Hello,

We are a four-person workshop that builds small robots to order for university labs and science centres. Several customers now want the same thing: a six-legged robot that looks and runs like a giant tropical cockroach, for behaviour studies and live demonstrations. We expect to build about 20 a year, one order at a time.

It has to pass for the insect, with a body no longer than 115 mm without the feelers. With nothing on its back it must run through a gap 75 mm wide and 45 mm high. It should weigh no more than 40 g and carry a 10 g camera or sensor.

We want at least 250 mm/s on smooth, hard indoor floors, and 20 minutes of running on a charge. At a walk it must be able to turn back within a corridor one metre wide. It is steered from a phone. It should notice light, near obstacles, and a touch on either feeler.

Our customers already stock single 3.7 V lithium cells, so please stay with one. They must be able to change it without soldering. Our chargers give 5 V on a keyed two-way plug with 2.54 mm pitch. We can't pay for a radio approval, so the radio has to come with one.

We sell these at around 1,500 euros. Materials, bought parts and outside work should stay under 500 euros a robot, and all tooling together under 1,000.

We have benches, a small machine shop and patient hands. Around us are the usual jobbing firms for moulding, casting, printing, plating, sheet metal, springs, gears, turned parts and circuit boards.

Could you send us a proposal?

Kind regards

The designer's answer:

## What 50 grams on six feet asks for

At the brief's limits, robot and payload weigh 40 + 10 = 50 g, or 0.49 N. With an assumed grip of 0.6, the feet can push with 0.3 N before they slip. An insect's leg at this size can stroke about 20 mm. With two sets of three legs taking turns, each crank turn moves the body up to 40 mm, so 250 mm/s needs 6.25 turns a second without slip. I design for 10, because play, flexing and skidding will take their share.

## One motor or twelve

| Option | At the brief's limits | Result |
| --- | --- | --- |
| Two small servos a leg | 12 × 1.7 = 20 g, half the mass limit. A 44° sweep at 6.25 Hz peaks near 860°/s; the servo gives 600 | Too heavy, too slow |
| One motor a side | A second 4.2 g motor and reduction, and electronics to keep the sides in step | Heavier, dearer |
| One motor, geared cranks, one steering servo | 4.2 + 1.7 = 5.9 g; the teeth keep time | Chosen |
| Foot driven straight by a 10 mm crank | 10 mm × (39 rad/s)² = 15 m/s², 1.6 g | Hops |
| 1.2 mm crank with a short lever | 0.48 g, even at 10 turns a second | Chosen |

The cost limit points the same way: one motor and one servo to buy.

## Eight times the stroke, none of the lift

Three crankshafts stand 12 mm apart, with an idler between each pair so that all turn the same way. Each has two opposite pins. Two wire frames hang on the pins and circle half a turn apart, and each works a tripod: front and rear legs of one side, middle leg of the other.

Each leg ends in an upright pin that turns and slides in a bush. A push rod from the frame runs in a slotted lever on the thigh, 2.9 mm out from the hip. The middle foot stands 27 mm out, so a 2.4 mm crank stroke becomes 20 mm at the floor. The foot still rises only with the crank.

The front and rear legs point forward and back, as an insect's do. Their feet stroke 13 and 14 mm, and also move 11 and 13 mm sideways. They must skid, so each sleeve has 1 mm of solid rubber at its tip to wear.

## Legs that bounce in time

The legs are 0.6 mm spring wire. I estimate 0.17 N/mm at a foot, so three feet under about 37 g bounce near 19 Hz, close to the 20 steps a second I design for. The top speed I estimate below takes 22 to 25, so the match there is to be tested. Stiffness goes with the fourth power of diameter: 1 mm wire would be 7.7 times as stiff, and the body would follow every jolt.

## Turning by moving the hips

All six hip bushes sit in one plate on a cradle that swings about a lengthwise axis. A servo swings it by 3.1° one way and 3.5° the other. The hips then move about 0.5 mm toward or away from the push rods, so one middle foot strokes 24 mm and the other 17. That gives a radius of about 200 mm on the weaker side.

At full steering the slots carry 0.3 N × 27 / 1.8 = 4.5 N. The sideways part, 1.9 N, acts 9.4 mm below the pivot: 18 mN m. Sideways grip adds 0.3 × 21 = 6. The servo's rated 5 mN m on a 1 mm crank pulls 5 N at 8.6 mm, which is 43 mN m.

## Torque through small teeth

At mid-stroke the middle foot moves about 10.5 mm per radian of crank, so full grip needs 0.3 × 10.5 = 3.2 mN m. The motor gives 0.3 mN m at 15,000 rpm. Through 3 × 3 × 2.8 = 25.2 : 1 at 70% that is 5.3 mN m at 595 rpm.

At stall the cranks get 14 mN m. If one pin takes it all, it carries 14 / 1.2 = 12 N. With that load at the push rod, 4.1 mm from its root, the 1.16 mm steel pin is bent to about 320 MPa. A full cell drives 0.75 A through the stalled motor instead of 0.64, which makes it about 370: over the 340 MPa yield of normalised C45. The crankshafts must be quenched and tempered, for about 490 MPa; that isn't in the model yet. The 3.76 mm journals run in holes reamed 3.8 mm. Each crank pin stands in line with a tooth, so the mesh times the three shafts.

## Twenty a year, and no moulds

An injection mould for the shell alone would break the tooling limit. A shell formed over one raised tool needs no such mould, and its 0.5 mm wall saves mass.

| Pieces | Material | Process, and what it asks |
| --- | --- | --- |
| Cheeks, hip plate | Brass C260, 0.8 mm | Laser-cut; cheek bearings reamed in one jig, so no mesh needs setting |
| Crankshafts, two pinion shafts | Steel C45 | Turned and hobbed; crankshafts quenched and tempered, their pins milled inside the journal's circle |
| Idlers, second wheel, motor pinion | Brass C360 | Turned and hobbed |
| First wheel, transfer gear | Acetal | Turned and hobbed |
| Pillars, crank bushes, wire joints, collars | Brass C360 | Turned; cross holes, in all but the collars, hold the wires square |
| Hip bushes; hip levers | Phosphor bronze | Turned and reamed; laser-cut and milled |
| Legs, rods, hangers, stays, feelers | Spring steel, tinned or coppered | Cut, headed or bent; plating lets rosin flux wet it |
| Steering link | Nickel silver | Laser-cut |
| Cell guard, shell sockets | Resin | Printed |
| Servo deck | Acrylic | Laser-cut |
| Boards | FR4 | Etched and reflowed |
| Shell | PETG | Vacuum-formed; no undercuts |

## One cell, three boards, no moving wires

The 100 mAh, 3.7 V cell lies under the head, held by two bronze clips against a printed guard. It has a keyed plug. The face board carries three infrared eyes and a light sensor. Each feeler is a 0.4 mm wire through a 1.3 mm eyelet, and makes contact after bending 0.45 mm. The front board holds the controller. The rear board holds the switch, motor bridge, charger, charging socket and a bought radio module.

Eight wires run along the left cheek under four ties, clear of the crank bushes. Motor and servo both sit on the frame, so no wire crosses a moving joint. A current monitor lets the controller stop a stalled motor.

## Building it, and opening it again

1. Pillars and front hanger go on the left cheek. The motor enters with its pinion already pressed on.
2. Gears and crankshafts are laid in, with 0.8 mm timing wires holding the cranks level, and the right cheek closes them.
3. Rear hanger, steering arms, link and stays follow, then the tripod frames are hung on the crank pins and soldered closed.
4. The hip plate goes up over the leg pins, and the low rails lock it.
5. Front board, servo, the other two boards and the wires follow, then the first wheel, sleeves, cell and shell.

The shell pulls off two posts by hand. The cell is unplugged, pushed down on its clips and slid out to the left. A worn crankshaft or leg means unsoldering. I accept that, because screws at every wire joint would add mass and cost.

## Against the brief

- **Passing for the insect:** not shown yet; wing-cased shell, feelers and gait aim at it, and your customers must judge the first robot.
- **Length 115 mm:** met, 100 mm.
- **Gap 75 × 45 mm:** met standing, at most 66 mm over the feet and 37.9 mm high. In a run I estimate about 41 mm with bounce and pitch; to be tested.
- **Mass 40 g:** budget 37 g, of which the drawn pieces take about 35 and I allow 2 for wires, solder and the parts on the boards; to be weighed.
- **Payload 10 g:** to be tested in a run. The torque is there: about 4 of 5.3 mN m, even at full steering.
- **250 mm/s:** to be tested. I estimate 270 to 300.
- **20 minutes:** to be tested; on paper a fresh cell gives 100 mAh / 0.22 A = 27 minutes, and an aged one, at 80% of its capacity, still 22. An 80 mAh cell would fall to 17 with age. There is room for the larger one only sideways, so cell and guard reach out toward the front legs.
- **Turning within 1 m at a walk:** about 0.5 m by the strokes; to be tested, since feet skid.
- **Light, obstacles, touch:** sensors fitted; ranges to be tested.
- **Phone and approved radio:** served by the bought module; its papers are to be checked, and the phone link tested.
- **3.7 V cell, changed without soldering:** met for a cell of 25 × 10 × 5 mm with a protection circuit, a thermistor and the three-way plug; other stocked cells won't fit. That stays open: please tell me the sizes and plugs your customers stock, as guard, clips and socket may have to change.
- **5 V charging plug:** met in voltage and pitch; the key is to be checked against your plug.
- **500 euros, and 1,000 for tooling:** not costed; pieces, outside work and tools must be priced for single orders before release. One drive motor, wire parts and a formed shell serve it.

Weak spots: the hip pins may pass only 1.5 mm above the floor in a run, so it suits smooth floors only. The centre of mass lies near the edge of the tripod as a stance starts, so the body rocks. I must work out its place with wires and payload aboard, and shift mass forward if it falls outside. At full speed it will wander and turn much wider, so it should take corners at a walk.

design.py (build123d, millimetres) builds the pieces and their assembly, and ends with product, the parts list, where each made piece names the folder of its shop programs. Its other words: bodies: what moves as one, the first standing still; joins: how the copies of a body hold; joints: a tree, each at 0 in the pose drawn; flexible: thin and springy; loops: pins that close a linkage; couples: gears, screws, belts and cables; cables: drawn only; order: each copy with the way it comes from, and how far; show: about six seconds of the product at work; along: threaded on before the wire is fixed; flexes: a piece that bends as the hinge; in_place: wound, tied or threaded where it sits; carries: the load of its use; yearly: how many are made in a year; spec: the ratings, loads, sizes and flows of such a product; drives: what moves each axis; tools: tool points with their payload; balances: it walks, flies, swims or balances. Part 1 of 2:

FILE: design.py
"""Six-legged cockroach robot.

One motor turns three geared crankshafts. Two wire frames hang on the crank pins and circle half a turn apart; each
works one tripod of legs. A leg turns and slides in an upright bush: its short slotted lever makes the stroke eight times
the crank's, while the foot lifts no higher than the crank. The legs are springs, on which the body bounces in time with its steps.
A servo swings the cradle with all six bushes sideways, which lengthens the stroke on one side and shortens it on the other.
x runs from nose to tail, the robot's left is -y, and x = 0 is the middle crank.
"""
import functools
from math import acos, asin, atan2, cos, degrees, dist, hypot, pi, radians, sin, tan

from build123d import *


LEFT, RIGHT = -1, 1
SIDES = (LEFT, RIGHT)
ON_BASE = (Align.CENTER, Align.CENTER, Align.MIN)

# Wire and fits
WIRE_D = 1.0  # rods, rails, pins, posts and copper-plated stays
HEAD_D, HEAD_H = 1.6, 0.5  # of push rods and pivot pins
SOLDER_PLAY, RUN_PLAY, END_PLAY, PRESS = 0.05, 0.1, 0.1, 0.02
FINE_PLAY, SEAT_PLAY, SCREW_PLAY = 0.03, 0.02, 0.2  # reamed bearings, reamed seats, screw holes
PIN_SEAT, PIN_BORE = WIRE_D + SOLDER_PLAY, WIRE_D + RUN_PLAY
TRUE_SEAT, FINE_BORE, SWING_BORE = WIRE_D + SEAT_PLAY, WIRE_D + FINE_PLAY, WIRE_D + 0.05  # reamed; a wire can tilt in the last
PRESS_BORE = WIRE_D - PRESS  # reamed
BEND_R, EDGE = 1.5, 0.1

# Spine
CHEEK_IN, CHEEK_T = 2.6, 0.8
CHEEK_OUT = CHEEK_IN + CHEEK_T
BAR_LOW, BAR_HIGH, CRANK_LUG_R, PIN_LUG_R = 14.8, 17.2, 2.6, 1.4
BAR_Z, BAR_H, NECK_X = (BAR_LOW + BAR_HIGH) / 2, BAR_HIGH - BAR_LOW, -16.3  # the neck is as wide as the bar
PILLAR_D, SPIGOT_D = 3.0, 2.0
PIVOT_Z, FRONT_PIVOT_X, REAR_PIVOT_X, PIVOT_BUSH_D, PIVOT_BUSH_L = 21.5, -18.0, 37.0, 2.0, 2.0
PILLAR_STEP = PIVOT_BUSH_L / 2 + FINE_PLAY + PILLAR_D / 2
FRONT_BUSH_X = FRONT_PIVOT_X - 0.4  # forward in its saddle, so that the pin's head behind it clears the front gear by 0.5
FRONT_PILLAR, REAR_PILLAR = (FRONT_BUSH_X - PILLAR_STEP, PIVOT_Z), (REAR_PIVOT_X + PILLAR_STEP, PIVOT_Z)
PIVOT_PIN_L = HEAD_H + PIVOT_BUSH_L + 2 * FINE_PLAY + PILLAR_D
FRONT_POST, REAR_POST = (-25.0, PIVOT_Z), (33.5, 25.5)
POST_L = {FRONT_POST: 10.0, REAR_POST: 8.0}
HORN_X, HORN_LOW, HORN_HIGH, HORN_LUG_L = -30.5, 19.9, 23.5, 2.2
BOARD_GAP = 0.3  # the boards touch the cheeks only at their ground pads

# Crank train
PITCH, AXLE_Z = 12.0, 20.0
THROW = 1.2  # also the lift of a foot: 0.48 g at 600 turns a minute
MODULE, SHIFT, BACKLASH, GEAR_W = 0.3, 0.3, 0.03, 2.0
CRANK_TEETH, IDLER_TEETH, WHEEL_TEETH, PINION_TEETH = 28, 12, 30, 10
SEAT_D, SEAT_PRESS, HUB_D, HUB_END = 2.0, 0.03, 2.2, CHEEK_IN - END_PLAY
JOURNAL_HOLE, JOURNAL_END, JOURNAL_PLAY, CRANK_HUB_D = 3.8, 3.9, 0.04, 4.4  # the crank pins pass through the journals' holes
CRANK_PIN_HOLE, CRANK_PIN_L = 1.2, 2.4
TIMING_R, TIMING_D = 2.85, 0.8  # a wire through cheeks and gear holds each crank level while the frames are soldered
CRANKS_X = {"front": -PITCH, "middle": 0.0, "rear": PITCH}
IDLERS_X = (-PITCH / 2, PITCH / 2)

# Motor (size N10: 12 x 10 can, 4 boss, two M1.6 holes 9 apart) and its 25 : 1 reduction
MOTOR_AT, MOTOR_W, MOTOR_H, MOTOR_L, MOTOR_CAP = (28.0, 21.5), 12.0, 10.0, 12.0, 1.2
MOTOR_BOSS_D, MOTOR_BOSS_H, MOTOR_HOLES, MOTOR_SCREW_D, MOTOR_SCREW_L, MOTOR_THREAD_L = 4.0, 0.7, 9.0, 1.6, 2.5, 2.3
MOTOR_SHAFT_L, MOTOR_TAG_X, MOTOR_TAG_L, MOTOR_END_D, MOTOR_END_H = 8.6, 4.0, 1.0, 5.0, 0.6
MOTOR_KEY = (2.5, 1.0, 1.2)  # the cap's tongue in each flat of the can: wide, deep, long
STAGE = MODULE * (WHEEL_TEETH + PINION_TEETH) / 2
TRANSFER_AT = (PITCH + 8.6, AXLE_Z)
WHEEL_W, SECOND_WHEEL_Y, FIRST_WHEEL_Y, FIRST_HUB_L, FIRST_HUB_D = 1.2, 1.3, 3.7, 1.0, 4.0
PINION_HOLE, FIRST_JOURNAL_HOLE, FIRST_SEAT_D = 1.2, 2.0, 1.5  # the pinions' pivots run in the cheeks
SECOND_ANGLE = -50  # leaves a driver its way to both motor screws
SECOND_AT = (TRANSFER_AT[0] + STAGE * cos(radians(SECOND_ANGLE)), TRANSFER_AT[1] + STAGE * sin(radians(SECOND_ANGLE)))


def bearing(a, b):
    """Direction from shaft a to shaft b in the side view, in degrees."""
    return degrees(atan2(b[1] - a[1], b[0] - a[0]))


FIRST_ANGLE = bearing(SECOND_AT, MOTOR_AT) - degrees(acos(dist(SECOND_AT, MOTOR_AT) / (2 * STAGE)))
FIRST_AT = (SECOND_AT[0] + STAGE * cos(radians(FIRST_ANGLE)), SECOND_AT[1] + STAGE * sin(radians(FIRST_ANGLE)))

# Tripod frames
ROD_Y, ROD_TOP, COUPLING_Y, COUPLING_Z, HOOP_X, HOOP_Z = 8.0, 26.4, 9.8, 16.7, 6.5, 25.3
HOOP_D, HOOP_R = 1.4, 2.0  # it alone keeps the far middle rod plumb against the thrust of its leg
BUSH_D, BUSH_Y, BUSH_END, BUSH_DEPTH = 2.2, JOURNAL_END + END_PLAY, 8.95, 2.85
JOINT_D, JOINT_RIM, HOOP_JOINT_D, HOOP_JOINT_RIM, ROD_OVER = 2.0, 1.0, 2.2, 1.2, 1.2

# Legs
LEG_D = 0.6  # spring wire inside the sleeves, so soft that a tripod carries the body through its stroke at full speed
THIGH_Z, HIP_BEND_R, KNEE_R = 11.7, 1.2, 1.2
LEVER_T, LEVER_GROOVE, LEVER_BACK, LEVER_WALL, LEVER_R = 0.8, 0.3, 0.9, 0.8, 0.5
GROOVE_D = 1.0  # the thigh lies in its bottom, and solder fills it on both sides
SLOT_OFFSET, SLOT_MID, SLOT_RUN = 1.6, 3.2, 3.8  # beside the thigh, out from the hip, and between the centres of its ends
SLOT_PLAY, LEVER_PLAY = 0.08, 0.2  # across the slot, and between head and collar: room for 6.5 degrees of tilt, of which steering takes 3.5 and the hip pin 2
LEVER_Z = THIGH_Z + LEG_D / 2 - LEVER_GROOVE
HIP_Y, HIPS_X = 5.1, {"front": -14.0, "middle": 1.9, "rear": 14.2}
THIGH_SIDE = {"front": -1, "middle": 1, "rear": 1}  # a thigh passes ahead of its push rod or behind it
THIGH_L = {"front": 13.5, "middle": 14.5, "rear": 11.0}  # the knees pass each other by 1.1 at full steering
FEET = {"front": (-16.5, 16.5), "middle": (0.0, 27.0), "rear": (21.0, 17.0)}  # from the hip: back, and out along the thigh
SLEEVE_D, SLEEVE_L = 1.4, 15.0
SLEEVE_TIP = 1.0  # solid rubber beyond the wire, to wear
KNEE_SLEEVE_D, KNEE_SLEEVE_GAP = 1.0, 0.2  # it ends that far from the hip lever
COLLAR_D, COLLAR_L = 1.9, 1.2
HIP_LOW, HIP_TOP, HIP_BUSH_D, HIP_HEAD_D = 3.2, 8.2, 2.0, 2.8
HIP_BORE = LEG_D + FINE_PLAY  # reamed
PLATE_T, PLATE_SPINE_W, PLATE_ARM_W, PLATE_BOSS_R, PLATE_FOOT, PLATE_LUG_W = 0.8, 2.6, 2.2, 1.7, 2.0, 1.2

# Steering cradle
RAIL_Y, RAIL_Z, RAIL_OVER, CRADLE_REAR_X = 10.5, 5.5, WIRE_D / 2, 21.0
PLATE_Z = RAIL_Z + WIRE_D / 2
HOOK_R, HOOK_TIP = WIRE_D + 0.02, 0.8
HANGER_Y, PORTAL_Z, CRADLE_ARM_Z = RAIL_Y - HOOK_R, 24.9, 13.6
SADDLE_R = (PIVOT_BUSH_D + WIRE_D) / 2 + 0.02
CROSS_ROD_AT, STEERING_ARM_TOP = (-24.0, 11.6), 20.0
SERVO_X, SERVO_Y, SERVO_Z = (-30.4, -18.7), (-5.3, 6.5), (13.1, 19.1)
SERVO_AT, SERVO_GEAR_Y, SERVO_GEAR_W, SERVO_THROW, SERVO_SHAFT_D, SERVO_SHAFT_L = (-21.7, 16.2), -5.5, 1.2, 1.0, 2.0, 3.0
SERVO_HUB_D, SERVO_HUB_H, SERVO_PIN_SEAT, SERVO_PIN_L = 5.0, 1.1, 1.6, 2.0  # the pin's shank goes through hub and gear
SERVO_MODULE, SERVO_TEETH, SERVO_IDLER_TEETH, SERVO_IDLER_X, SERVO_RANGE = 0.2, 32, 18, -27.3, 30
LINK_T, LINK_R = 0.5, 1.0
LINK_Y = WIRE_D / 2 + END_PLAY + LINK_T - HANGER_Y

# Head
BOARD_T = 0.8
STAY_Y, STAY_OVER, STAY_DEPTH = 7.0, 0.4, 2.4
FACE_X, FACE_LEAN, FACE_TOP, FACE_LOW, FACE_WAIST, FACE_W, FACE_CHIN_W, FACE_R = -32.8, 8, 4.4, -15.0, -8.0, 17.0, 12.0, 2.0
FACE_STAY_HOLE = 1.25
FEELER_D, FEELER_Y, FEELER_ANCHOR, FEELER_ROOT, FEELER_L, FEELER_ROOT_R = 0.4, 4.8, -22.1, -36.5, 36.0, 2.0
FEELER_HOOK_R, FEELER_HOLE, FEELER_LAP, FEELER_RANGE = 0.45, 0.7, 3.5, 20  # soldered in the hole and along the lap, which takes a touch as a couple
FEELER_Z = HORN_HIGH - SOLDER_PLAY - FEELER_D / 2
FEELER_BENDS = {LEFT: (32, 32, -22), RIGHT: (0, 54, 14)}  # at the root, along the arc, and the tilt of its plane
EYELET_D, EYELET_BORE, EYELET_FLANGE_D, EYELET_FLANGE = 1.9, 1.3, 2.5, 0.5
EYE_UP, EYE_SIZE, EYE_LEADS = -2.6, (6.4, 3.8, 4.5), (2.54, 1.8)
SIDE_EYE_Y, SIDE_EYE_UP, SIDE_EYE_D, SIDE_EYE_L, SIDE_EYE_TURN = 5.3, -6.6, 4.2, 3.2, 30
LAMP_UP, LAMP_D, LAMP_L, LAMP_RIM_D, LAMP_RIM_H = 1.8, 3.0, 2.6, 3.8, 0.8
LEAD_W, LEAD_HOLE, LEAD_PITCH, LEAD_L = 0.5, 0.8, 2.54, 1.1  # square leads of the T-1 package
FRONT_BOARD_X, FRONT_BOARD_W = (-32.0, -19.0), 15.0
DECK_X, DECK_W, DECK_T = (-31.3, -19.0), 10.2, 0.8
CELL_X, CELL_Z, CELL_SIZE, TAPE_T, TAPE_L, BAND_W = -30.0, 4.0, (10.0, 25.0, 5.0), 0.2, 1.6, 10.0  # the front legs pass its guard by 2
CELL_R = 0.7
GUARD_T, GUARD_LIP, GUARD_BARB, GUARD_RAMP, ROOF_T, ROOF_L = 0.7, 1.6, 0.4, 1.0, 0.6, 8.2
RIBS_X, RIB_T, RIB_HORN = (-7.4, -1.0), 1.2, 1.0  # from the guard's wall, one on each side of the cross rod
GUARD_X = CELL_X + CELL_SIZE[0] + END_PLAY
PLUG_AT, PLUG_SOCKET, PLUG_SIZE, PLUG_PITCH, PLUG_KEY = (3.5, 4.75), (5.4, 4.3, 1.4), (4.2, 3.3, 1.1), 1.2, 0.5  # JST ACH, three ways
CLIP_D, CLIP_Y, CLIP_R, CLIP_UP, CLIP_SAG, CLIP_HOLE, CLIP_LAP = 0.6, 3.2, 1.2, -10.0, 0.2, 0.9, 4.4
CLIP_X, CLIP_TIP, CLIP_FREE = -22.2, (1.2, 0.2), 2  # where it presses, its turned-down end, and the degrees that it is overbent

# Tail
TAIL_AT, TAIL_DROOP, REAR_BOARD_L, REAR_BOARD_W = (36.2, 24.3), 8, 20.0, 18.0
SHELF_X = (-0.4, 2.0, 5.2)  # the cheeks' lugs under the rear board, and their ends
TAIL_Y, TAIL_X, TAIL_Z, TAIL_LOOP, TAIL_HOLE = 7.8, 56.0, 18.4, 4.6, (14.5, 6.2)
SOCKET_AT, SOCKET_SIZE, SOCKET_PITCH, SOCKET_KEY = (8.0, 0.0), (2.5, 5.1, 8.5), 2.54, 0.6

# Wiring: solder pads in each board's own coordinates
PAD_PITCH, FACE_PAD_PITCH, FACE_WIRE_D, SIGNAL_D, POWER_D = 1.15, 1.05, 0.4, 0.5, 0.6
HARNESS = ("BAT", "GND", "VSW", "IN2", "IN1", "TX", "RX", "NTC")
HARNESS_Y, HARNESS_PITCH, TIE_X, TIE_W, TIE_T, NECK_TIE_Z = -5.0, 0.6, 3.6, 0.8, 0.15, 19.0
FACE_WIRES = ("VSW", "GND", "IR", "EYE_M", "EYE_L", "EYE_R", "LIGHT")
FACE_PADS = [(FACE_PAD_PITCH * k, 3.3) for k in (-3, 3, -2, 0, 2, -1, 1)]
FRONT_PADS = {
    "harness": [(11.7, -6.4 + PAD_PITCH * k) for k in range(len(HARNESS))],
    "face": [(x, 3.0 + PAD_PITCH * k) for x, rows in ((11.7, (1, 2, 0)), (8.1, (0, 1, 2)), (11.7, (3,))) for k in rows],
    "servo": [(1.4 + PAD_PITCH * k, -6.2) for k in range(3)],
}
REAR_PADS = {"harness": [(3.0 + PAD_PITCH * k, -7.7) for k in range(len(HARNESS))], "motor": [(1.3, -6.0 + 1.5 * k) for k in range(2)]}

# Shell: each dome is (front, crest, rear, half width, height, fullness ahead of the crest, fullness behind it)
SHELL_Z, SHELL_DROOP, SHELL_T, SKIRT = 26.0, 2, 0.5, 2.0
WINGS = (-28.0, 0.0, 63.2, 24.5, 12.2, 3.6, 2.3)
SHIELD = (-39.2, -29.5, -23.8, 18.5, 5.2, 2.2, 3.0)
CROWN = (-36.0, -26.5, -17.0, 12.0, 7.8, 1.6, 2.0)
WING_SECTION = (1, 0.99, 0.975, 0.96, 0.93, 0.785, 0.71, 0.58, 0.415, 0.22, 0)  # height at each tenth of the half width; the step is the wing's main vein
DOME_SECTION = (1, 0.99, 0.97, 0.93, 0.865, 0.78, 0.675, 0.545, 0.39, 0.205, 0)
OVERLAP_X, OVERLAP_L, OVERLAP_W, OVERLAP_STEP, OVERLAP_DRAFT = 18.0, 78.0, 21.0, 0.3, 10
OVERLAP_PLAN = ((-1, 0), (-0.87, 0.6), (-0.5, 0.95), (0, 1), (0.6, 0.8), (1, 0))  # in parts of the half length and the half width
SHELL_SOCKET_D, SHELL_SOCKET_GRIP, GROMMET_D, GROMMET_BORE = 3.6, 5.0, 2.0, 0.8  # the long grip keeps the shell from rolling
SHELL_SOCKET_BORE = GROMMET_D + SOLDER_PLAY
GROMMET_L, GROMMET_SEAT_L = 2.0, 2.3  # short, and glued flush with the mouth of a deeper seat, so that the rubber can swell out at both ends


# ---------------------------------------------------------------- shared features
def wire_runs(corners, radii):
    """Straights and arcs of a wire bent at the corners: (start, end) or (start, middle, end, angle, radius)."""
    corners = [Vector(c) for c in corners]
    radii = radii if isinstance(radii, (list, tuple)) else [radii] * (len(corners) - 2)
    runs, here = [], corners[0]
    for before, corner, after, r in zip(corners, corners[1:], corners[2:], radii):
        into, out = (corner - before).normalized(), (after - corner).normalized()
        half = radians(into.get_angle(out)) / 2
        start, end = corner - into * r * tan(half), corner + out * r * tan(half)
        if (start - here).length > 1e-5:
            runs.append((here, start))
        runs.append((start, corner + (out - into).normalized() * r * (1 / cos(half) - 1), end, degrees(2 * half), r))
        here = end
    return runs + [(here, corners[-1])]


def bent_wire(d, corners, radii, bore=0.0):
    runs = wire_runs(corners, radii)
    with BuildPart() as wire:
        with BuildLine() as path:
            for run in runs:
                Line(*run) if len(run) == 2 else ThreePointArc(*run[:3])
        with BuildSketch(Plane(runs[0][0], z_dir=Vector(corners[1]) - Vector(corners[0]))):
            Circle(d / 2)
            if bore:
                Circle(bore / 2, mode=Mode.SUBTRACT)
        sweep(path=path.line)
    return wire.part


def straight_wire(d, length):
    with BuildPart() as wire:
        Cylinder(d / 2, length, align=ON_BASE)
        chamfer(wire.edges().filter_by(GeomType.CIRCLE), EDGE)
    return wire.part


def headed_wire(length):
    with BuildPart() as wire:
        Cylinder(WIRE_D / 2, length, align=ON_BASE)
        chamfer(wire.edges().sort_by(Axis.Z)[-1], EDGE)
        Cylinder(HEAD_D / 2, HEAD_H, align=ON_BASE)
    return wire.part


def turned(steps, start=0.0, bore=0.0):
    """A turned piece along z: steps are (diameter, length), and both ends are chamfered."""
    outline, z = [(bore / 2, start)], start
    for d, length in steps:
        outline += [(d / 2, z), (d / 2, z + length)]
        z += length
    with BuildPart() as piece:
        with BuildSketch(Plane.XZ) as section:
            Polygon(*outline, (bore / 2, z), align=None)
            chamfer([v for v in section.vertices() if v.X > bore / 2 + EDGE and min(abs(v.Y - start), abs(v.Y - z)) < 1e-6], EDGE)
        revolve(axis=Axis.Z)
    return piece.part


def tip_d(teeth, shift, module=MODULE):
    return module * (teeth + 2 + 2 * shift)


@functools.cache
def teeth_outline(teeth, shift, module=MODULE):
    """Involute teeth of 20 degrees, one of them on +x."""
    pressure, pitch_r = radians(20), module * teeth / 2
    base_r, tip_r = pitch_r * cos(pressure), tip_d(teeth, shift, module) / 2
    root_r = tip_r - 2.25 * module
    involute = lambda a: tan(a) - a
    half_at_pitch = (module * (pi / 2 + 2 * shift * tan(pressure)) - BACKLASH) / (2 * pitch_r)
    half = lambda r: half_at_pitch + involute(pressure) - involute(acos(min(base_r / r, 1)))
    spot = lambda r, a: (r * cos(a), r * sin(a))
    low_r = max(base_r, root_r)
    radii = (low_r, (2 * low_r + tip_r) / 3, tip_r)
    with BuildLine() as tooth:
        for way in (-1, 1):
            ThreePointArc(*[spot(r, way * half(r)) for r in radii])
            if low_r > root_r:
                Line(spot(root_r, way * half(low_r)), spot(low_r, way * half(low_r)))
        Line(spot(tip_r, -half(tip_r)), spot(tip_r, half(tip_r)))
        Line(spot(root_r, half(low_r)), spot(root_r, 2 * pi / teeth - half(low_r)))
    return Face(Wire([edge.rotate(Axis.Z, 360 * k / teeth) for k in range(teeth) for edge in tooth.edges()]))


def gear(teeth, shift, width, bore, hub_d=0.0, below=0.0, above=0.0):
    """Teeth from z = 0 to width, with hubs below and above them."""
    outline = teeth_outline(teeth, shift)
    with BuildPart() as wheel:
        extrude(outline, amount=width, dir=(0, 0, 1))
        for z, length in ((-below, below), (width, above)):
            if length:
                with Locations((0, 0, z)):
                    Cylinder(hub_d / 2, length, align=ON_BASE)
        Hole(bore / 2)
    return wheel.part


# ---------------------------------------------------------------- shell
def dome(sizes, section, wall=0.0):
    """A shallow dome that stands on the skirt, below the rim; with wall, the room under it."""
    front, crest, rear, half_width, height, ahead, behind = sizes
    front, rear, half_width, height = front + 0.6 * wall, rear - 0.6 * wall, half_width - 0.9 * wall, height - wall
    stations = []
    for k in range(-7, 8):
        u = sin(radians(11.8 * k))
        fullness = 1 - abs(u) ** (ahead if u < 0 else behind)
        x, w, h = crest + u * (crest - front if u < 0 else rear - crest), half_width * fullness ** 0.42, height * fullness ** 0.6
        with BuildSketch(Plane.YZ.offset(x)) as station:
            with BuildLine():
                back = Spline(*[(w * i / 10, h * section[abs(i)] - SKIRT) for i in range(-10, 11)])
                Line(back @ 1, back @ 0)
            make_face()
        stations.append(station.sketch)
    with BuildPart() as body:
        loft(stations)
    return body.part


def wing_overlap(wall=0.0):
    """The panel along the back where one wing lies on the other; its edge is a low step."""
    height, raised = WINGS[4], dome(WINGS, WING_SECTION, wall - OVERLAP_STEP)
    plan = [*OVERLAP_PLAN, *[(u, -v) for u, v in OVERLAP_PLAN[-2:0:-1]]]
    with BuildPart() as panel:
        for z, grown in ((-SKIRT / 2, height * tan(radians(OVERLAP_DRAFT)) - wall), (height - SKIRT / 2, -wall)):
            with BuildSketch(Plane.XY.offset(z)):
                with BuildLine():
                    Spline(*[(OVERLAP_X + u * (OVERLAP_L / 2 + grown), v * (OVERLAP_W / 2 + grown)) for u, v in plan], periodic=True)
                make_face()
        loft()
        add(raised, mode=Mode.INTERSECT)
    return panel.part


@functools.cache
def shell_body(wall=0.0):
    overlap = wing_overlap(wall)
    with BuildPart() as body:
        add(dome(WINGS, WING_SECTION, wall))
        add(overlap)
        add(dome(SHIELD, DOME_SECTION, wall))
        add(dome(CROWN, DOME_SECTION, wall))
    return body.part


def make_shell():
    outer, room = shell_body(), shell_body(SHELL_T)
    with BuildPart() as shell:
        add(outer)
        split(bisect_by=Plane.XY, keep=Keep.TOP)
        add(room, mode=Mode.SUBTRACT)
    return shell.part


SHELL = Pos(0, 0, SHELL_Z) * Rot(0, SHELL_DROOP, 0)


def post_top(post):
    return post[1] - PILLAR_D / 2 + POST_L[post]


def shell_socket(post):
    """Glued under the shell, whose curve its top follows. The grommet in its mouth grips a post, and the hole above guides the post's end."""
    room = Pos(-post[0], 0, SHELL_SOCKET_GRIP - post_top(post)) * SHELL * shell_body(SHELL_T + 0.03)
    with BuildPart() as socket:
        Cylinder(SHELL_SOCKET_D / 2, 2 * SHELL_SOCKET_GRIP, align=ON_BASE)
        add(room, mode=Mode.INTERSECT)
        Cylinder(PIN_BORE / 2, SHELL_SOCKET_GRIP, align=ON_BASE, mode=Mode.SUBTRACT)
        Cylinder(SHELL_SOCKET_BORE / 2, GROMMET_SEAT_L, align=ON_BASE, mode=Mode.SUBTRACT)
        Cone(SHELL_SOCKET_BORE / 2 + 0.2, SHELL_SOCKET_BORE / 2, 0.2, align=ON_BASE, mode=Mode.SUBTRACT)
    return socket.part


def make_grommet():
    with BuildPart() as grommet:
        Cylinder(GROMMET_D / 2, GROMMET_L, align=ON_BASE)
        Hole(GROMMET_BORE / 2)
    return grommet.part


def make_front_socket():
    return shell_socket(FRONT_POST)


def make_rear_socket():
    return shell_socket(REAR_POST)


# ---------------------------------------------------------------- spine
TAIL = Pos(TAIL_AT[0], 0, TAIL_AT[1]) * Rot(0, TAIL_DROOP, 0)
PILLARS = (FRONT_POST, FRONT_PILLAR, REAR_POST, REAR_PILLAR)
GEAR_PINS = (*[(x, AXLE_Z) for x in IDLERS_X], TRANSFER_AT)
MOTOR_SCREWS = [(MOTOR_AT[0] + way * MOTOR_HOLES / 2, MOTOR_AT[1]) for way in SIDES]


def cheek_holes(side):
    """(place, diameter, whether it is reamed) of each hole in a cheek. The reamed ones fix every centre distance of the train."""
    holes = [((x, AXLE_Z), JOURNAL_HOLE, True) for x in CRANKS_X.values()] + [(at, TRUE_SEAT, True) for at in GEAR_PINS]
    holes += [(SECOND_AT, PINION_HOLE, True), (FIRST_AT, PINION_HOLE if side == LEFT else FIRST_JOURNAL_HOLE, True)]
    holes += [(at, SPIGOT_D + SEAT_PLAY, True) for at in PILLARS] + [((x, AXLE_Z - TIMING_R), TIMING_D, False) for x in CRANKS_X.values()]
    motor = [(MOTOR_AT, MOTOR_BOSS_D + SEAT_PLAY, True)] + [(at, MOTOR_SCREW_D + SCREW_PLAY, False) for at in MOTOR_SCREWS]
    return holes + motor * (side == LEFT)


@functools.cache
def cheek_outline(side):
    """Head horn, neck, a low bar with a lug for each shaft, and the gearbox; the right cheek is open over the motor's screws."""
    lug_start, lug_end = ((TAIL * Pos(x, 0, 0)).position for x in SHELF_X[:2])
    step, shelf_end = ((TAIL * Pos(x, 0, -BOARD_GAP)).position for x in SHELF_X[1:])
    horn_top, horn_lug = HORN_HIGH - BOARD_GAP, HORN_X + HORN_LUG_L
    nape, throat = NECK_X + BAR_H / 2, NECK_X - BAR_H / 2
    horn = [(nape, BAR_HIGH), (nape, horn_top), (horn_lug, horn_top), (horn_lug, HORN_HIGH), (HORN_X, HORN_HIGH), (HORN_X, HORN_LOW), (throat, HORN_LOW), (throat, BAR_LOW)]
    keel = [(22.0, BAR_LOW), (23.0, 13.8), (32.2, 13.8), (36.0, 19.4), (shelf_end.X, 19.4)]
    shelf = [*[(p.X, p.Z) for p in (shelf_end, step, lug_end, lug_start)], (lug_start.X, 27.4), (31.4, 27.4)]
    motor_wall = [(30.0, 25.0), (22.0, 23.8)]
    opening = [(31.4, 23.6), (34.6, 23.0), (34.6, 20.2), (32.2, 18.2), (22.0, 18.2), (22.0, 21.4)]
    with BuildSketch() as outline:
        Polygon(*horn, *keel, *shelf, *(motor_wall if side == LEFT else opening), (18.8, 21.4), (17.2, BAR_HIGH), align=None)
        for x, r in [(x, CRANK_LUG_R) for x in CRANKS_X.values()] + [(x, PIN_LUG_R) for x in IDLERS_X]:
            with Locations((x, AXLE_Z)):
                Circle(r)
                Rectangle(2 * r, AXLE_Z - BAR_LOW, align=(Align.CENTER, Align.MAX))
    return outline.sketch


def cheek(side):
    outline = cheek_outline(side)
    with BuildPart() as plate:
        extrude(outline, amount=CHEEK_T, dir=(0, 0, 1))
        for at, d, _ in cheek_holes(side):
            with Locations(at):
                Hole(d / 2)
    return plate.part


def make_left_cheek():
    return cheek(LEFT)


def make_right_cheek():
    return cheek(RIGHT)


PILLAR_STEPS = [(SPIGOT_D, CHEEK_T), (PILLAR_D, 2 * CHEEK_IN), (SPIGOT_D, CHEEK_T)]


def make_pillar():
    """Spaces the cheeks. Its bore takes the stays, its cross hole a pivot pin or a shell post."""
    blank = turned(PILLAR_STEPS, -CHEEK_OUT, PIN_SEAT)
    with BuildPart() as pillar:
        add(blank)
        Cylinder(PIN_SEAT / 2, 2 * PILLAR_D, rotation=(0, 90, 0), mode=Mode.SUBTRACT)
    return pillar.part


def make_head_post():
    return straight_wire(WIRE_D, POST_L[FRONT_POST])


def make_shell_post():
    return straight_wire(WIRE_D, POST_L[REAR_POST])


def make_pivot_pin():
    """The front one shuts its bush in between head and pillar, and so takes the legs' thrust both ways. The rear one's head seats on its pillar."""
    return headed_wire(PIVOT_PIN_L)


# ---------------------------------------------------------------- gear train
HUB_L = HUB_END - GEAR_W / 2
GEARS = {  # teeth, shift, width, bore, hub, and its lengths below and above the teeth
    "idler": (IDLER_TEETH, SHIFT, GEAR_W, FINE_BORE, HUB_D, HUB_L, HUB_L),
    "transfer_gear": (WHEEL_TEETH, -SHIFT, GEAR_W, FINE_BORE, HUB_D, HUB_L, HUB_L),
    "second_wheel": (WHEEL_TEETH, -SHIFT, WHEEL_W, SEAT_D, 0, 0, 0),
    "first_wheel": (WHEEL_TEETH, -SHIFT, WHEEL_W, FIRST_SEAT_D, FIRST_HUB_D, FIRST_HUB_L, 0),
    "motor_pinion": (PINION_TEETH, SHIFT, WHEEL_W + 3 * END_PLAY, PRESS_BORE, 0, 0, 0),
}
PINION_PIVOT, FIRST_W, SECOND_W = (PINION_HOLE - JOURNAL_PLAY, CHEEK_T), WHEEL_W + 2 * END_PLAY, 2 * SECOND_WHEEL_Y - END_PLAY
PINIONS = {  # cut on their own shafts: the steps (diameter, length) below the teeth, the teeth's width, and the steps above
    "first_pinion": ([(FIRST_SEAT_D + PRESS, FIRST_HUB_L + WHEEL_W), (FIRST_JOURNAL_HOLE - JOURNAL_PLAY, FIRST_WHEEL_Y - HUB_END)], FIRST_W, [(HUB_D, 2 * HUB_END - FIRST_W), PINION_PIVOT]),
    "second_pinion": ([PINION_PIVOT, (SEAT_D + SEAT_PRESS, WHEEL_W)], SECOND_W, [(HUB_D, 2 * HUB_END - WHEEL_W - SECOND_W), PINION_PIVOT]),
}


def pinion_blank(below, width, above):
    """Its steps, and where they start, so that the teeth begin at z = 0."""
    return [*below, (tip_d(PINION_TEETH, SHIFT), width), *above], -sum(length for _, length in below)


def pinion_shaft(below, width, above):
    outline = teeth_outline(PINION_TEETH, SHIFT)
    shaft = turned([*below, (HUB_D, width), *above], pinion_blank(below, width, above)[1])
    with BuildPart() as pinion:
        add(shaft)
        extrude(outline, amount=width, dir=(0, 0, 1))
    return pinion.part


def make_gear_pin():
    return straight_wire(WIRE_D, 2 * CHEEK_OUT)


def make_idler():
    return gear(*GEARS["idler"])


def make_transfer_gear():
    return gear(*GEARS["transfer_gear"])


def make_second_pinion():
    """Solid, with a pivot at each end: the wheel's press fit has no bore under it to close."""
    return pinion_shaft(*PINIONS["second_pinion"])


def make_second_wheel():
    return gear(*GEARS["second_wheel"])


def make_first_pinion():
    """Its outer end has a straight knurl that bites into the acetal wheel; that is drawn plain"""
    return pinion_shaft(*PINIONS["first_pinion"])


def make_first_wheel():
    return gear(*GEARS["first_wheel"])


def make_motor_pinion():
    return gear(*GEARS["motor_pinion"])


JOURNAL_D, CRANK_PIN_D = JOURNAL_HOLE - JOURNAL_PLAY, CRANK_PIN_HOLE - JOURNAL_PLAY
TIMING_HOLES = [(0, way * TIMING_R) for way in SIDES]


def make_crankshaft():
    """Gear, journals and two opposite crank pins in one piece. Each pin stands in line with a tooth, so the mesh times the three shafts."""
    outline = teeth_outline(CRANK_TEETH, -SHIFT)
    with BuildPart() as shaft:
        extrude(outline, amount=GEAR_W / 2, dir=(0, 0, 1), both=True)
        Cylinder(CRANK_HUB_D / 2, 2 * HUB_END)
        Cylinder(JOURNAL_D / 2, 2 * JOURNAL_END)
        with Locations(*[(way * THROW, 0, way * (JOURNAL_END + CRANK_PIN_L / 2)) for way in SIDES]):
            Cylinder(CRANK_PIN_D / 2, CRANK_PIN_L)
        levels = shaft.edges().group_by(Axis.Z)
        chamfer(levels[0] + levels[-1], EDGE)
        with Locations(*TIMING_HOLES):
            Hole(TIMING_D / 2)
    return shaft.part


# ---------------------------------------------------------------- tripod frames
BUSH_STEPS = [(BUSH_D, BUSH_END - BUSH_Y)]
JOINTS = {"rod_joint": (JOINT_D, JOINT_RIM, PIN_SEAT), "hoop_joint": (HOOP_JOINT_D, HOOP_JOINT_RIM, HOOP_D + SOLDER_PLAY)}  # diameter, rim, first hole
JOINT_SPAN = COUPLING_Y - ROD_Y
ROD_FOOT = LEVER_Z - LEVER_PLAY - HEAD_H
PUSH_ROD_L, COUPLING_L = ROD_TOP - ROD_FOOT, 2 * (PITCH + ROD_OVER)


def make_crank_bush():
    blank = turned(BUSH_STEPS)
    with BuildPart() as bush:
        add(blank)
        Cylinder(CRANK_PIN_HOLE / 2, BUSH_DEPTH, align=ON_BASE, mode=Mode.SUBTRACT)
        with Locations((0, 0, ROD_Y - BUSH_Y)):
            Cylinder(PIN_SEAT / 2, 2 * BUSH_D, rotation=(90, 0, 0), mode=Mode.SUBTRACT)
    return bush.part


def cross_joint(d, rim, first_hole):
    """Holds an upright and a lengthwise wire square to each other."""
    blank = turned([(d, JOINT_SPAN + 2 * rim)], -rim)
    with BuildPart() as joint:
        add(blank)
        Cylinder(first_hole / 2, 2 * d, rotation=(90, 0, 0), mode=Mode.SUBTRACT)
        with Locations((0, 0, JOINT_SPAN)):
            Cylinder(PIN_SEAT / 2, 2 * d, rotation=(0, 90, 0), mode=Mode.SUBTRACT)
    return joint.part


def make_rod_joint():
    return cross_joint(*JOINTS["rod_joint"])


def make_hoop_joint():
    return cross_joint(*JOINTS["hoop_joint"])


def make_push_rod():
    """Its head lifts the leg's lever."""
    return headed_wire(PUSH_ROD_L)


def make_coupling_rod():
    return straight_wire(WIRE_D, COUPLING_L)


# ---------------------------------------------------------------- legs
HIPS = [(x, side * HIP_Y) for side in SIDES for x in HIPS_X.values()]
HIP_BUSH_STEPS = [(HIP_BUSH_D, PLATE_Z + PLATE_T - HIP_LOW), (HIP_HEAD_D, HIP_TOP - PLATE_Z - PLATE_T)]
PLATE_ENDS = {"front": FRONT_PIVOT_X + (WIRE_D + PLATE_FOOT) / 2 + SOLDER_PLAY, "rear": CRADLE_REAR_X - (WIRE_D + PLATE_FOOT) / 2 - SOLDER_PLAY}


def make_hip_plate():
    """Carries the six hip bushes. Its feet lie on the ends of the low rails between the hangers, and a lug inside each upright centres it and is soldered to it."""
    foot_y, lug_y = (HANGER_Y + RAIL_Y) / 2, HANGER_Y - WIRE_D / 2 - SOLDER_PLAY - PLATE_LUG_W / 2
    with BuildPart() as plate:
        with BuildSketch():
            with Locations(((HIPS_X["front"] + HIPS_X["rear"]) / 2, 0)):
                Rectangle(HIPS_X["rear"] - HIPS_X["front"], PLATE_SPINE_W)
            with Locations(*[(x, 0) for x in HIPS_X.values()]):
                Rectangle(PLATE_ARM_W, 2 * HIP_Y)
            with Locations(*HIPS):
                Circle(PLATE_BOSS_R)
            for pair, x in PLATE_ENDS.items():
                for side in SIDES:
                    SlotCenterPoint(((HIPS_X[pair] + x) / 2, side * (HIP_Y + foot_y) / 2), (x, side * foot_y), PLATE_FOOT - 2 * EDGE)
                    with Locations((x, side * foot_y), (x, side * (lug_y + (PLATE_FOOT - PLATE_LUG_W) / 2))):
                        Rectangle(PLATE_FOOT, PLATE_FOOT)
                    with Locations((x + THIGH_SIDE[pair] * PLATE_FOOT / 2, side * lug_y)):
                        Rectangle(2 * WIRE_D, PLATE_LUG_W)
        extrude(amount=PLATE_T)
        with Locations(*HIPS):
            Hole((HIP_BUSH_D + SOLDER_PLAY) / 2)
    return plate.part


def make_hip_bush():
    """The leg's pin turns and slides in it. Greased."""
    return turned(HIP_BUSH_STEPS, 0, HIP_BORE)


COLLAR_STEPS, PIVOT_BUSH_STEPS = [(COLLAR_D, COLLAR_L)], [(PIVOT_BUSH_D, PIVOT_BUSH_L)]


def make_collar():
    return turned(COLLAR_STEPS, 0, PIN_SEAT)


SLOT_W = WIRE_D + SLOT_PLAY
LEVER_W, LEVER_L = LEVER_BACK + SLOT_OFFSET + SLOT_W / 2 + LEVER_WALL, 2 * SLOT_MID


def lever_blank():
    with BuildPart() as blank:
        with BuildSketch() as outline:
            with Locations((-LEVER_BACK, 0)):
                Rectangle(LEVER_W, LEVER_L, align=(Align.MIN, Align.CENTER))
            fillet(outline.vertices().group_by(Axis.X)[-1], SLOT_W / 2 + LEVER_WALL)
            fillet(outline.vertices().group_by(Axis.X)[0], LEVER_R)
        extrude(amount=LEVER_T)
    return blank.part


def make_hip_lever():
    """Soldered on the thigh by its groove, its inner end over the hip pin. The push rod bears straight on the slot's flanks, so nothing can cock. Greased."""
    blank = lever_blank()
    with BuildPart() as lever:
        add(blank)
        with BuildSketch():
            with Locations((SLOT_OFFSET, 0)):
                SlotCenterToCenter(SLOT_RUN, SLOT_W, rotation=90)
        extrude(amount=LEVER_T, mode=Mode.SUBTRACT)
        with Locations((0, 0, LEVER_GROOVE - GROOVE_D / 2)):
            Cylinder((GROOVE_D + SEAT_PLAY) / 2, 2 * LEVER_L, rotation=(90, 0, 0), mode=Mode.SUBTRACT)
    return lever.part


def knee_and_foot(pair, side):
    """About the hip's axis and above the floor."""
    back, out = FEET[pair]
    return Vector(0, side * THIGH_L[pair], THIGH_Z), Vector(back, side * out, SLEEVE_D / 2)


def leg_corners(pair, side):
    """Hip pin, thigh and shin."""
    knee, tip = knee_and_foot(pair, side)
    return [(0, 0, HIP_LOW), (0, 0, THIGH_Z), knee, tip + (knee - tip).normalized() * SLEEVE_TIP]


def make_leg_sleeve():
    with BuildPart() as sleeve:
        Sphere(SLEEVE_D / 2)
        Cylinder(SLEEVE_D / 2, SLEEVE_L, align=ON_BASE)
        with Locations((0, 0, SLEEVE_TIP)):
            Cylinder(LEG_D / 2, SLEEVE_L, align=ON_BASE, mode=Mode.SUBTRACT)
    return sleeve.part


def knee_sleeve(pair):
    """Rubber tube, stretched over the wire from the hip lever round the knee to the leg's sleeve. The thigh runs along x to the knee."""
    knee, tip = knee_and_foot(pair, RIGHT)
    shin = Vector((tip - knee).length - SLEEVE_L, 0).rotate(Axis.Z, (tip - knee).get_angle(Vector(0, RIGHT, 0)))
    return bent_wire(KNEE_SLEEVE_D, [(LEVER_L + KNEE_SLEEVE_GAP - THIGH_L[pair], 0, 0), (0, 0, 0), shin], KNEE_R, LEG_D)


def make_front_knee_sleeve():
    return knee_sleeve("front")


def make_middle_knee_sleeve():
    return knee_sleeve("middle")


def make_rear_knee_sleeve():
    return knee_sleeve("rear")


# ---------------------------------------------------------------- bent wires: diameter, corners, bend radii
def hanger(x, side):
    """The hook round a low rail, from its tip to the foot of the upright."""
    low = RAIL_Z - HOOK_R
    return [(x, side * (RAIL_Y + HOOK_R), RAIL_Z + HOOK_TIP), (x, side * (RAIL_Y + HOOK_R), low), (x, side * HANGER_Y, low)]


def front_hanger_half(side):
    x = FRONT_PIVOT_X
    return hanger(x, side) + [(x, side * HANGER_Y, PORTAL_Z), (x, side * SADDLE_R, PORTAL_Z), (x, side * SADDLE_R, PIVOT_Z - SADDLE_R)]


def rear_hanger_half(side):
    x = REAR_PIVOT_X
    arm = [(CRADLE_REAR_X, side * HANGER_Y, CRADLE_ARM_Z), (x, side * HANGER_Y, CRADLE_ARM_Z)]
    return hanger(CRADLE_REAR_X, side) + arm + [(x, side * SADDLE_R, CRADLE_ARM_Z), (x, side * SADDLE_R, PIVOT_Z + SADDLE_R)]


def steering_arm():
    """Down the front hanger, forward, and over the cross rod."""
    x, hook_x, z = FRONT_PIVOT_X - WIRE_D, CROSS_ROD_AT[0] - HOOK_R, CROSS_ROD_AT[1] + HOOK_R
    return WIRE_D, [(x, 0, STEERING_ARM_TOP), (x, 0, z), (hook_x, 0, z), (hook_x, 0, CROSS_ROD_AT[1] - WIRE_D / 2)], [BEND_R, HOOK_R]


def both_halves(half, radii):
    return WIRE_D, half(LEFT) + half(RIGHT)[::-1], radii + radii[::-1]


def tail_stay(side):
    """Out of the rear pillar, back along the tail, round the loop and up through the rear board."""
    x, z = REAR_PILLAR
    under, top = ((TAIL * Pos(TAIL_HOLE[0], side * TAIL_HOLE[1], h)).position for h in (-5.0, BOARD_T + STAY_OVER))
    corners = [(x, side * (CHEEK_OUT - STAY_DEPTH), z), (x, side * TAIL_Y, z), (TAIL_X, side * TAIL_Y, TAIL_Z), (TAIL_X - 1.5, side * (TAIL_HOLE[1] - 1.0), TAIL_Z - TAIL_LOOP), under, top]
    return WIRE_D, corners, [BEND_R, 1.2, 1.2, BEND_R]


def feeler(side):
    """Down through the front board, forward under it and through its eyelet, and out in a long arc."""
    root, arc, tilt = (radians(a) for a in FEELER_BENDS[side])
    way = lambda a: Vector(-cos(a), side * sin(a) * cos(tilt), sin(a) * sin(tilt))
    radius = (FEELER_L - 4) / arc
    reach = radius * tan(arc / 2) + 2
    start = Vector(FEELER_ROOT, side * FEELER_Y, FEELER_Z)
    hook = [Vector(FEELER_ANCHOR, side * FEELER_Y, z) for z in (HORN_HIGH + BOARD_T + STAY_OVER, FEELER_Z)]
    corners = [*hook, *[start] * bool(root), start + way(root) * reach, start + (way(root) + way(root + arc)) * reach]
    return FEELER_D, corners, [FEELER_HOOK_R, *[FEELER_ROOT_R] * bool(root), radius]


FACE = Location(Plane((FACE_X, 0, PIVOT_Z), x_dir=(0, -1, 0), z_dir=(-cos(radians(FACE_LEAN)), 0, -sin(radians(FACE_LEAN)))))


def cell_clip():
    """Through the face board, down its front and back under the cell, which it presses up against the guard's roof. It gives way to 0.5 of swelling."""
    leg, top = ((FACE * Pos(0, CLIP_UP, h)).position for h in (-STAY_OVER, BOARD_T + SOLDER_PLAY + CLIP_D / 2))
    high = CELL_Z - TAPE_T - CLIP_D / 2
    low = high - CLIP_SAG
    corners = [leg, top, (top.X + (top.Z - low) * tan(radians(FACE_LEAN)), 0, low), (CLIP_X, 0, high), (CLIP_X + CLIP_TIP[0], 0, high - CLIP_TIP[1])]
    return CLIP_D, corners, [CLIP_D, CLIP_R, CLIP_R]


STAY_FRONT_X = FACE_X - BOARD_T - STAY_OVER
WIRES = {
    "hoop": (HOOP_D, [(-HOOP_X, -ROD_Y, COUPLING_Z - ROD_OVER), (-HOOP_X, -ROD_Y, HOOP_Z), (-HOOP_X, COUPLING_Y, HOOP_Z), (ROD_OVER, COUPLING_Y, HOOP_Z)], HOOP_R),
    **{f"{name}_{pair}_leg": (LEG_D, leg_corners(pair, side), [HIP_BEND_R, KNEE_R]) for name, side in (("left", LEFT), ("right", RIGHT)) for pair in ("front", "rear")},
    "middle_leg": (LEG_D, leg_corners("middle", LEFT), [HIP_BEND_R, KNEE_R]),
    "front_hanger": both_halves(front_hanger_half, [HOOK_R, HOOK_R, BEND_R, BEND_R, SADDLE_R]),
    "rear_hanger": both_halves(rear_hanger_half, [HOOK_R, HOOK_R, BEND_R, BEND_R, BEND_R, SADDLE_R]),
    "steering_arm": steering_arm(),
    "head_stay": (WIRE_D, [(0, CHEEK_OUT - STAY_DEPTH, 0), (0, STAY_Y, 0), (STAY_FRONT_X - FRONT_PILLAR[0], STAY_Y, 0)], BEND_R),
    "left_tail_stay": tail_stay(LEFT),
    "right_tail_stay": tail_stay(RIGHT),
    "left_feeler": feeler(LEFT),
    "right_feeler": feeler(RIGHT),
    "cell_clip": cell_clip(),
}


def make_hoop():
    return bent_wire(*WIRES["hoop"])


def make_left_front_leg():
    return bent_wire(*WIRES["left_front_leg"])


def make_right_front_leg():
    return bent_wire(*WIRES["right_front_leg"])


def make_middle_leg():
    return bent_wire(*WIRES["middle_leg"])


def make_left_rear_leg():
    return bent_wire(*WIRES["left_rear_leg"])


def make_right_rear_leg():
    return bent_wire(*WIRES["right_rear_leg"])


def make_front_hanger():
    return bent_wire(*WIRES["front_hanger"])


def make_rear_hanger():
    return bent_wire(*WIRES["rear_hanger"])


def make_steering_arm():
    return bent_wire(*WIRES["steering_arm"])


def make_head_stay():
    return bent_wire(*WIRES["head_stay"])


def make_left_tail_stay():
    return bent_wire(*WIRES["left_tail_stay"])


def make_right_tail_stay():
    return bent_wire(*WIRES["right_tail_stay"])


def make_left_feeler():
    return bent_wire(*WIRES["left_feeler"])


def make_right_feeler():
    return bent_wire(*WIRES["right_feeler"])


def make_cell_clip():
    return bent_wire(*WIRES["cell_clip"])


# ---------------------------------------------------------------- steering
RAIL_L, CROSS_ROD_L = CRADLE_REAR_X - FRONT_PIVOT_X + 2 * RAIL_OVER, 2 * (HANGER_Y + RAIL_OVER)
SERVO_PIN = (SERVO_AT[0] - SERVO_THROW, SERVO_AT[1])
LINK_L, LINK_ANGLE = dist(CROSS_ROD_AT, SERVO_PIN), bearing(CROSS_ROD_AT, SERVO_PIN)


def make_low_rail():
    return straight_wire(WIRE_D, RAIL_L)


def make_cross_rod():
    return straight_wire(WIRE_D, CROSS_ROD_L)


def make_pivot_bush():
    return turned(PIVOT_BUSH_STEPS, -PIVOT_BUSH_L / 2, FINE_BORE)

def make_steering_link():
    """Hangs on the servo's pin, and swings with a bush on the cross rod."""
    with BuildPart() as link:
        with BuildSketch():
            with Locations((LINK_L / 2, 0)):
                SlotCenterToCenter(LINK_L, 2 * LINK_R)
        extrude(amount=LINK_T)
        Hole(PIN_BORE / 2)
        with Locations((LINK_L, 0)):
            Hole(SWING_BORE / 2)
    return link.part


def make_servo():
    """A sub-micro servo without its gear cover, about its output shaft."""
    idler = teeth_outline(SERVO_IDLER_TEETH, 0, SERVO_MODULE)
    with BuildPart() as case:
        with BuildSketch():
            with Locations((SERVO_X[0] - SERVO_AT[0], SERVO_Z[0] - SERVO_AT[1])):
                RectangleRounded(SERVO_X[1] - SERVO_X[0], SERVO_Z[1] - SERVO_Z[0], 0.8, align=Align.MIN)
        extrude(amount=SERVO_Y[0] - SERVO_Y[1])
        with BuildSketch():
            with Locations((SERVO_IDLER_X - SERVO_AT[0], 0)):
                add(idler)
        extrude(amount=SERVO_GEAR_W)
        with Locations((SERVO_IDLER_X - SERVO_AT[0], 0)):
            Cylinder(0.8, 1.5 * SERVO_GEAR_W, align=ON_BASE)
        Hole((SERVO_SHAFT_D + RUN_PLAY) / 2, SERVO_SHAFT_L)
    return case.part


SERVO_SHANK_L = SERVO_GEAR_W + SERVO_HUB_H
SERVO_PIN_STEPS = [(SERVO_PIN_SEAT + PRESS, SERVO_SHANK_L), (WIRE_D, SERVO_PIN_L)]


def make_servo_wheel():
    """The servo's output gear and its hub."""
    outline, lift = teeth_outline(SERVO_TEETH, 0, SERVO_MODULE), SERVO_Y[0] - SERVO_GEAR_Y
    with BuildPart() as wheel:
        with BuildSketch(Plane.XY.offset(lift)):
            add(outline)
        extrude(amount=SERVO_GEAR_W)
        with Locations((0, 0, lift)):
            Cylinder(SERVO_HUB_D / 2, SERVO_SHANK_L, align=ON_BASE)
        chamfer(wheel.edges().sort_by(Axis.Z)[-1], EDGE)
        with Locations((0, 0, END_PLAY - SERVO_SHAFT_L)):
            Cylinder(SERVO_SHAFT_D / 2, SERVO_SHAFT_L + lift, align=ON_BASE)
        with Locations((-SERVO_THROW, 0, lift + SERVO_SHANK_L)):
            Hole(SERVO_PIN_SEAT / 2, SERVO_SHANK_L)
    return wheel.part


def make_servo_pin():
    """Its shank is pressed home through hub and gear, and stands captive behind the link. At the servo's stall, 10 N, it presses the nylon
    with 19 MPa. The shank's straight knurl is drawn plain"""
    return turned(SERVO_PIN_STEPS)


def make_deck():
    with BuildPart() as deck:
        with BuildSketch():
            RectangleRounded(DECK_X[1] - DECK_X[0], DECK_W, 1.0, align=(Align.MIN, Align.CENTER))
        extrude(amount=DECK_T)
    return deck.part


# ---------------------------------------------------------------- boards and what stands on them
def on_face(y, z, depth=BOARD_T):
    """Where a lengthwise wire at y, z passes the middle of a hole of that depth in the face board, in the board's coordinates."""
    return (-y, (z - PIVOT_Z) / cos(radians(FACE_LEAN)) + depth / 2 * tan(radians(FACE_LEAN)))


def lead_pair(x, y, level=False):
    return [(x + way * LEAD_PITCH / 2, y) if level else (x, y + way * LEAD_PITCH / 2) for way in SIDES]


EYE_LEAD_SPOTS = [(a * EYE_LEADS[0] / 2, b * EYE_LEADS[1] / 2) for a in SIDES for b in SIDES]
FACE_HOLES = {
    "stay": ([on_face(side * STAY_Y, PIVOT_Z) for side in SIDES], FACE_STAY_HOLE),
    "eyelet": ([on_face(side * FEELER_Y, FEELER_Z, BOARD_T + EYELET_FLANGE) for side in SIDES], EYELET_D + SOLDER_PLAY),
    "eye": ([(x, EYE_UP + y) for x, y in EYE_LEAD_SPOTS], LEAD_HOLE),
    "left eye": (lead_pair(SIDE_EYE_Y, SIDE_EYE_UP), LEAD_HOLE),
    "right eye": (lead_pair(-SIDE_EYE_Y, SIDE_EYE_UP), LEAD_HOLE),
    "light": (lead_pair(0, LAMP_UP, level=True), LEAD_HOLE),
    "clip": ([(side * CLIP_Y, CLIP_UP) for side in SIDES], CLIP_HOLE),
}
FRONT_HOLES = {
    "post": ([(FRONT_POST[0] - FRONT_BOARD_X[0], 0)], PIN_BORE),
    "feeler": ([(FEELER_ANCHOR - FRONT_BOARD_X[0], side * FEELER_Y) for side in SIDES], FEELER_HOLE),
}
REAR_HOLES = {"stay": ([(TAIL_HOLE[0], side * TAIL_HOLE[1]) for side in SIDES], PIN_SEAT)}


def face_outline():
    half = [(FACE_CHIN_W / 2, FACE_LOW), (FACE_W / 2, FACE_WAIST), (FACE_W / 2, FACE_TOP)]
    with BuildSketch() as outline:
        Polygon(*half, *[(-x, y) for x, y in half[::-1]], align=None)
        fillet(outline.vertices(), FACE_R)
    return outline.sketch


def oblong(length, width):
    with BuildSketch() as outline:
        RectangleRounded(length, width, 0.6, align=(Align.MIN, Align.CENTER))
    return outline.sketch


def bare_board(outline, holes):
    with BuildPart() as board:
        extrude(outline, amount=BOARD_T, dir=(0, 0, 1))
        for spots, d in holes.values():
            with Locations(*spots):
                Hole(d / 2)
    return board.part


def make_face_board():
    return bare_board(face_outline(), FACE_HOLES)


def make_front_board():
    return bare_board(oblong(FRONT_BOARD_X[1] - FRONT_BOARD_X[0], FRONT_BOARD_W), FRONT_HOLES)


def make_rear_board():
    return bare_board(oblong(REAR_BOARD_L, REAR_BOARD_W), REAR_HOLES)


EYELET_STEPS = [(EYELET_D, BOARD_T), (EYELET_FLANGE_D, EYELET_FLANGE)]


def make_eyelet():
    """The ring that a bent feeler touches."""
    return turned(EYELET_STEPS, 0, EYELET_BORE)


def make_middle_eye():
    """Infrared lamp and phototransistor, side by side in a black hood."""
    with BuildPart() as eye:
        Box(*EYE_SIZE, align=ON_BASE)
        with BuildSketch(Plane.XY.offset(EYE_SIZE[2])):
            RectangleRounded(EYE_SIZE[0] - 1, EYE_SIZE[1] - 1, 0.5)
        extrude(amount=-1.2, mode=Mode.SUBTRACT)
        with Locations(*[(way * EYE_LEADS[0] / 2, 0, EYE_SIZE[2] - 1.5) for way in SIDES]):
            Sphere(1.1)
        with Locations(*[(x, y, -LEAD_L) for x, y in EYE_LEAD_SPOTS]):
            Box(LEAD_W, LEAD_W, LEAD_L, align=ON_BASE)
    return eye.part


def make_side_eye():
    """A phototransistor in a black sleeve, turned outward."""
    with BuildPart() as eye:
        with Locations(Rot(0, SIDE_EYE_TURN, 0)):
            Cylinder(SIDE_EYE_D / 2, 2 * SIDE_EYE_L)
            with Locations((0, 0, SIDE_EYE_L)):
                Cylinder(LAMP_D / 2 + 0.2, 2.4, mode=Mode.SUBTRACT)
            with Locations((0, 0, SIDE_EYE_L - LAMP_D / 2)):
                Sphere(LAMP_D / 2)
        split(bisect_by=Plane.XY, keep=Keep.TOP)
        with Locations(*[(x, y, -LEAD_L) for x, y in lead_pair(0, 0)]):
            Box(LEAD_W, LEAD_W, LEAD_L, align=ON_BASE)
    return eye.part


def make_light_sensor():
    with BuildPart() as sensor:
        Cylinder(LAMP_D / 2, LAMP_L, align=ON_BASE)
        fillet(sensor.edges().sort_by(Axis.Z)[-1], 1.2)
        Cylinder(LAMP_RIM_D / 2, LAMP_RIM_H, align=ON_BASE)
        with Locations(*[(x, y, -LEAD_L) for x, y in lead_pair(0, 0, level=True)]):
            Box(LEAD_W, LEAD_W, LEAD_L, align=ON_BASE)
    return sensor.part


def make_charge_socket():
    """A two-way socket of 2.54 pitch, hanging under the tail, with a groove for its plug's key."""
    with BuildPart() as socket:
        Box(*SOCKET_SIZE, align=(Align.CENTER, Align.CENTER, Align.MAX))
        with Locations(*[(0, side * SOCKET_PITCH / 2) for side in SIDES]):
            Box(SOCKET_SIZE[0] + 2, 0.6, 0.25, align=(Align.CENTER, Align.CENTER, Align.MAX))
            with Locations((0, 0, -SOCKET_SIZE[2])):
                Box(1.0, 1.0, 6.0, align=ON_BASE, mode=Mode.SUBTRACT)
        with Locations((SOCKET_SIZE[0] / 2, 0, -SOCKET_SIZE[2])):
            Box(2 * SOCKET_KEY, SOCKET_KEY, 6.0, align=ON_BASE, mode=Mode.SUBTRACT)
    return socket.part


def make_cell_plug(less=0.0):
    """Pressed down into its socket; the cut corner keys it."""
    with BuildPart() as plug:
        with BuildSketch(Plane.XY.offset(PLUG_SOCKET[2] - PLUG_SIZE[2])) as plan:
            Rectangle(PLUG_SIZE[0] - less, PLUG_SIZE[1] - less)
            chamfer(plan.vertices().group_by(Axis.Y)[0].sort_by(Axis.X)[0], PLUG_KEY)
        extrude(amount=PLUG_SIZE[2])
    return plug.part


def make_cell_socket():
    pocket = make_cell_plug(2 * PRESS)
    with BuildPart() as socket:
        Box(*PLUG_SOCKET, align=ON_BASE)
        add(pocket, mode=Mode.SUBTRACT)
        with Locations((0, PLUG_SOCKET[1] / 2, PLUG_SOCKET[2])):
            Box(3 * PLUG_PITCH, PLUG_SOCKET[1] / 2, 2 * POWER_D, mode=Mode.SUBTRACT)
    return socket.part


def make_harness_tie():
    """Lacing tape round the harness and the left cheek's bar or neck, which keeps the wires out of the cranks and thighs."""
    outer, half = HARNESS_Y - SIGNAL_D / 2, HARNESS_PITCH + SIGNAL_D / 2
    upper = [(-CHEEK_IN, BAR_H / 2), (-CHEEK_OUT, BAR_H / 2), (outer, half)]
    held = upper + [(y, -z) for y, z in upper[::-1]]
    with BuildPart() as tie:
        with BuildSketch(Plane.YZ):
            Polygon(*held, align=None)
            offset(amount=TIE_T)
            Polygon(*held, align=None, mode=Mode.SUBTRACT)
        extrude(amount=TIE_W / 2, both=True)
    return tie.part


def cell_section(grown=0.0):
    length, _, height = CELL_SIZE
    with BuildSketch(Plane.XZ) as section:
        with Locations((length / 2, height / 2)):
            RectangleRounded(length + 2 * grown, height + 2 * grown, CELL_R + grown)
    return section.sketch


def make_cell():
    section = cell_section()
    with BuildPart() as cell:
        extrude(section, amount=CELL_SIZE[1] / 2, both=True)
    return cell.part
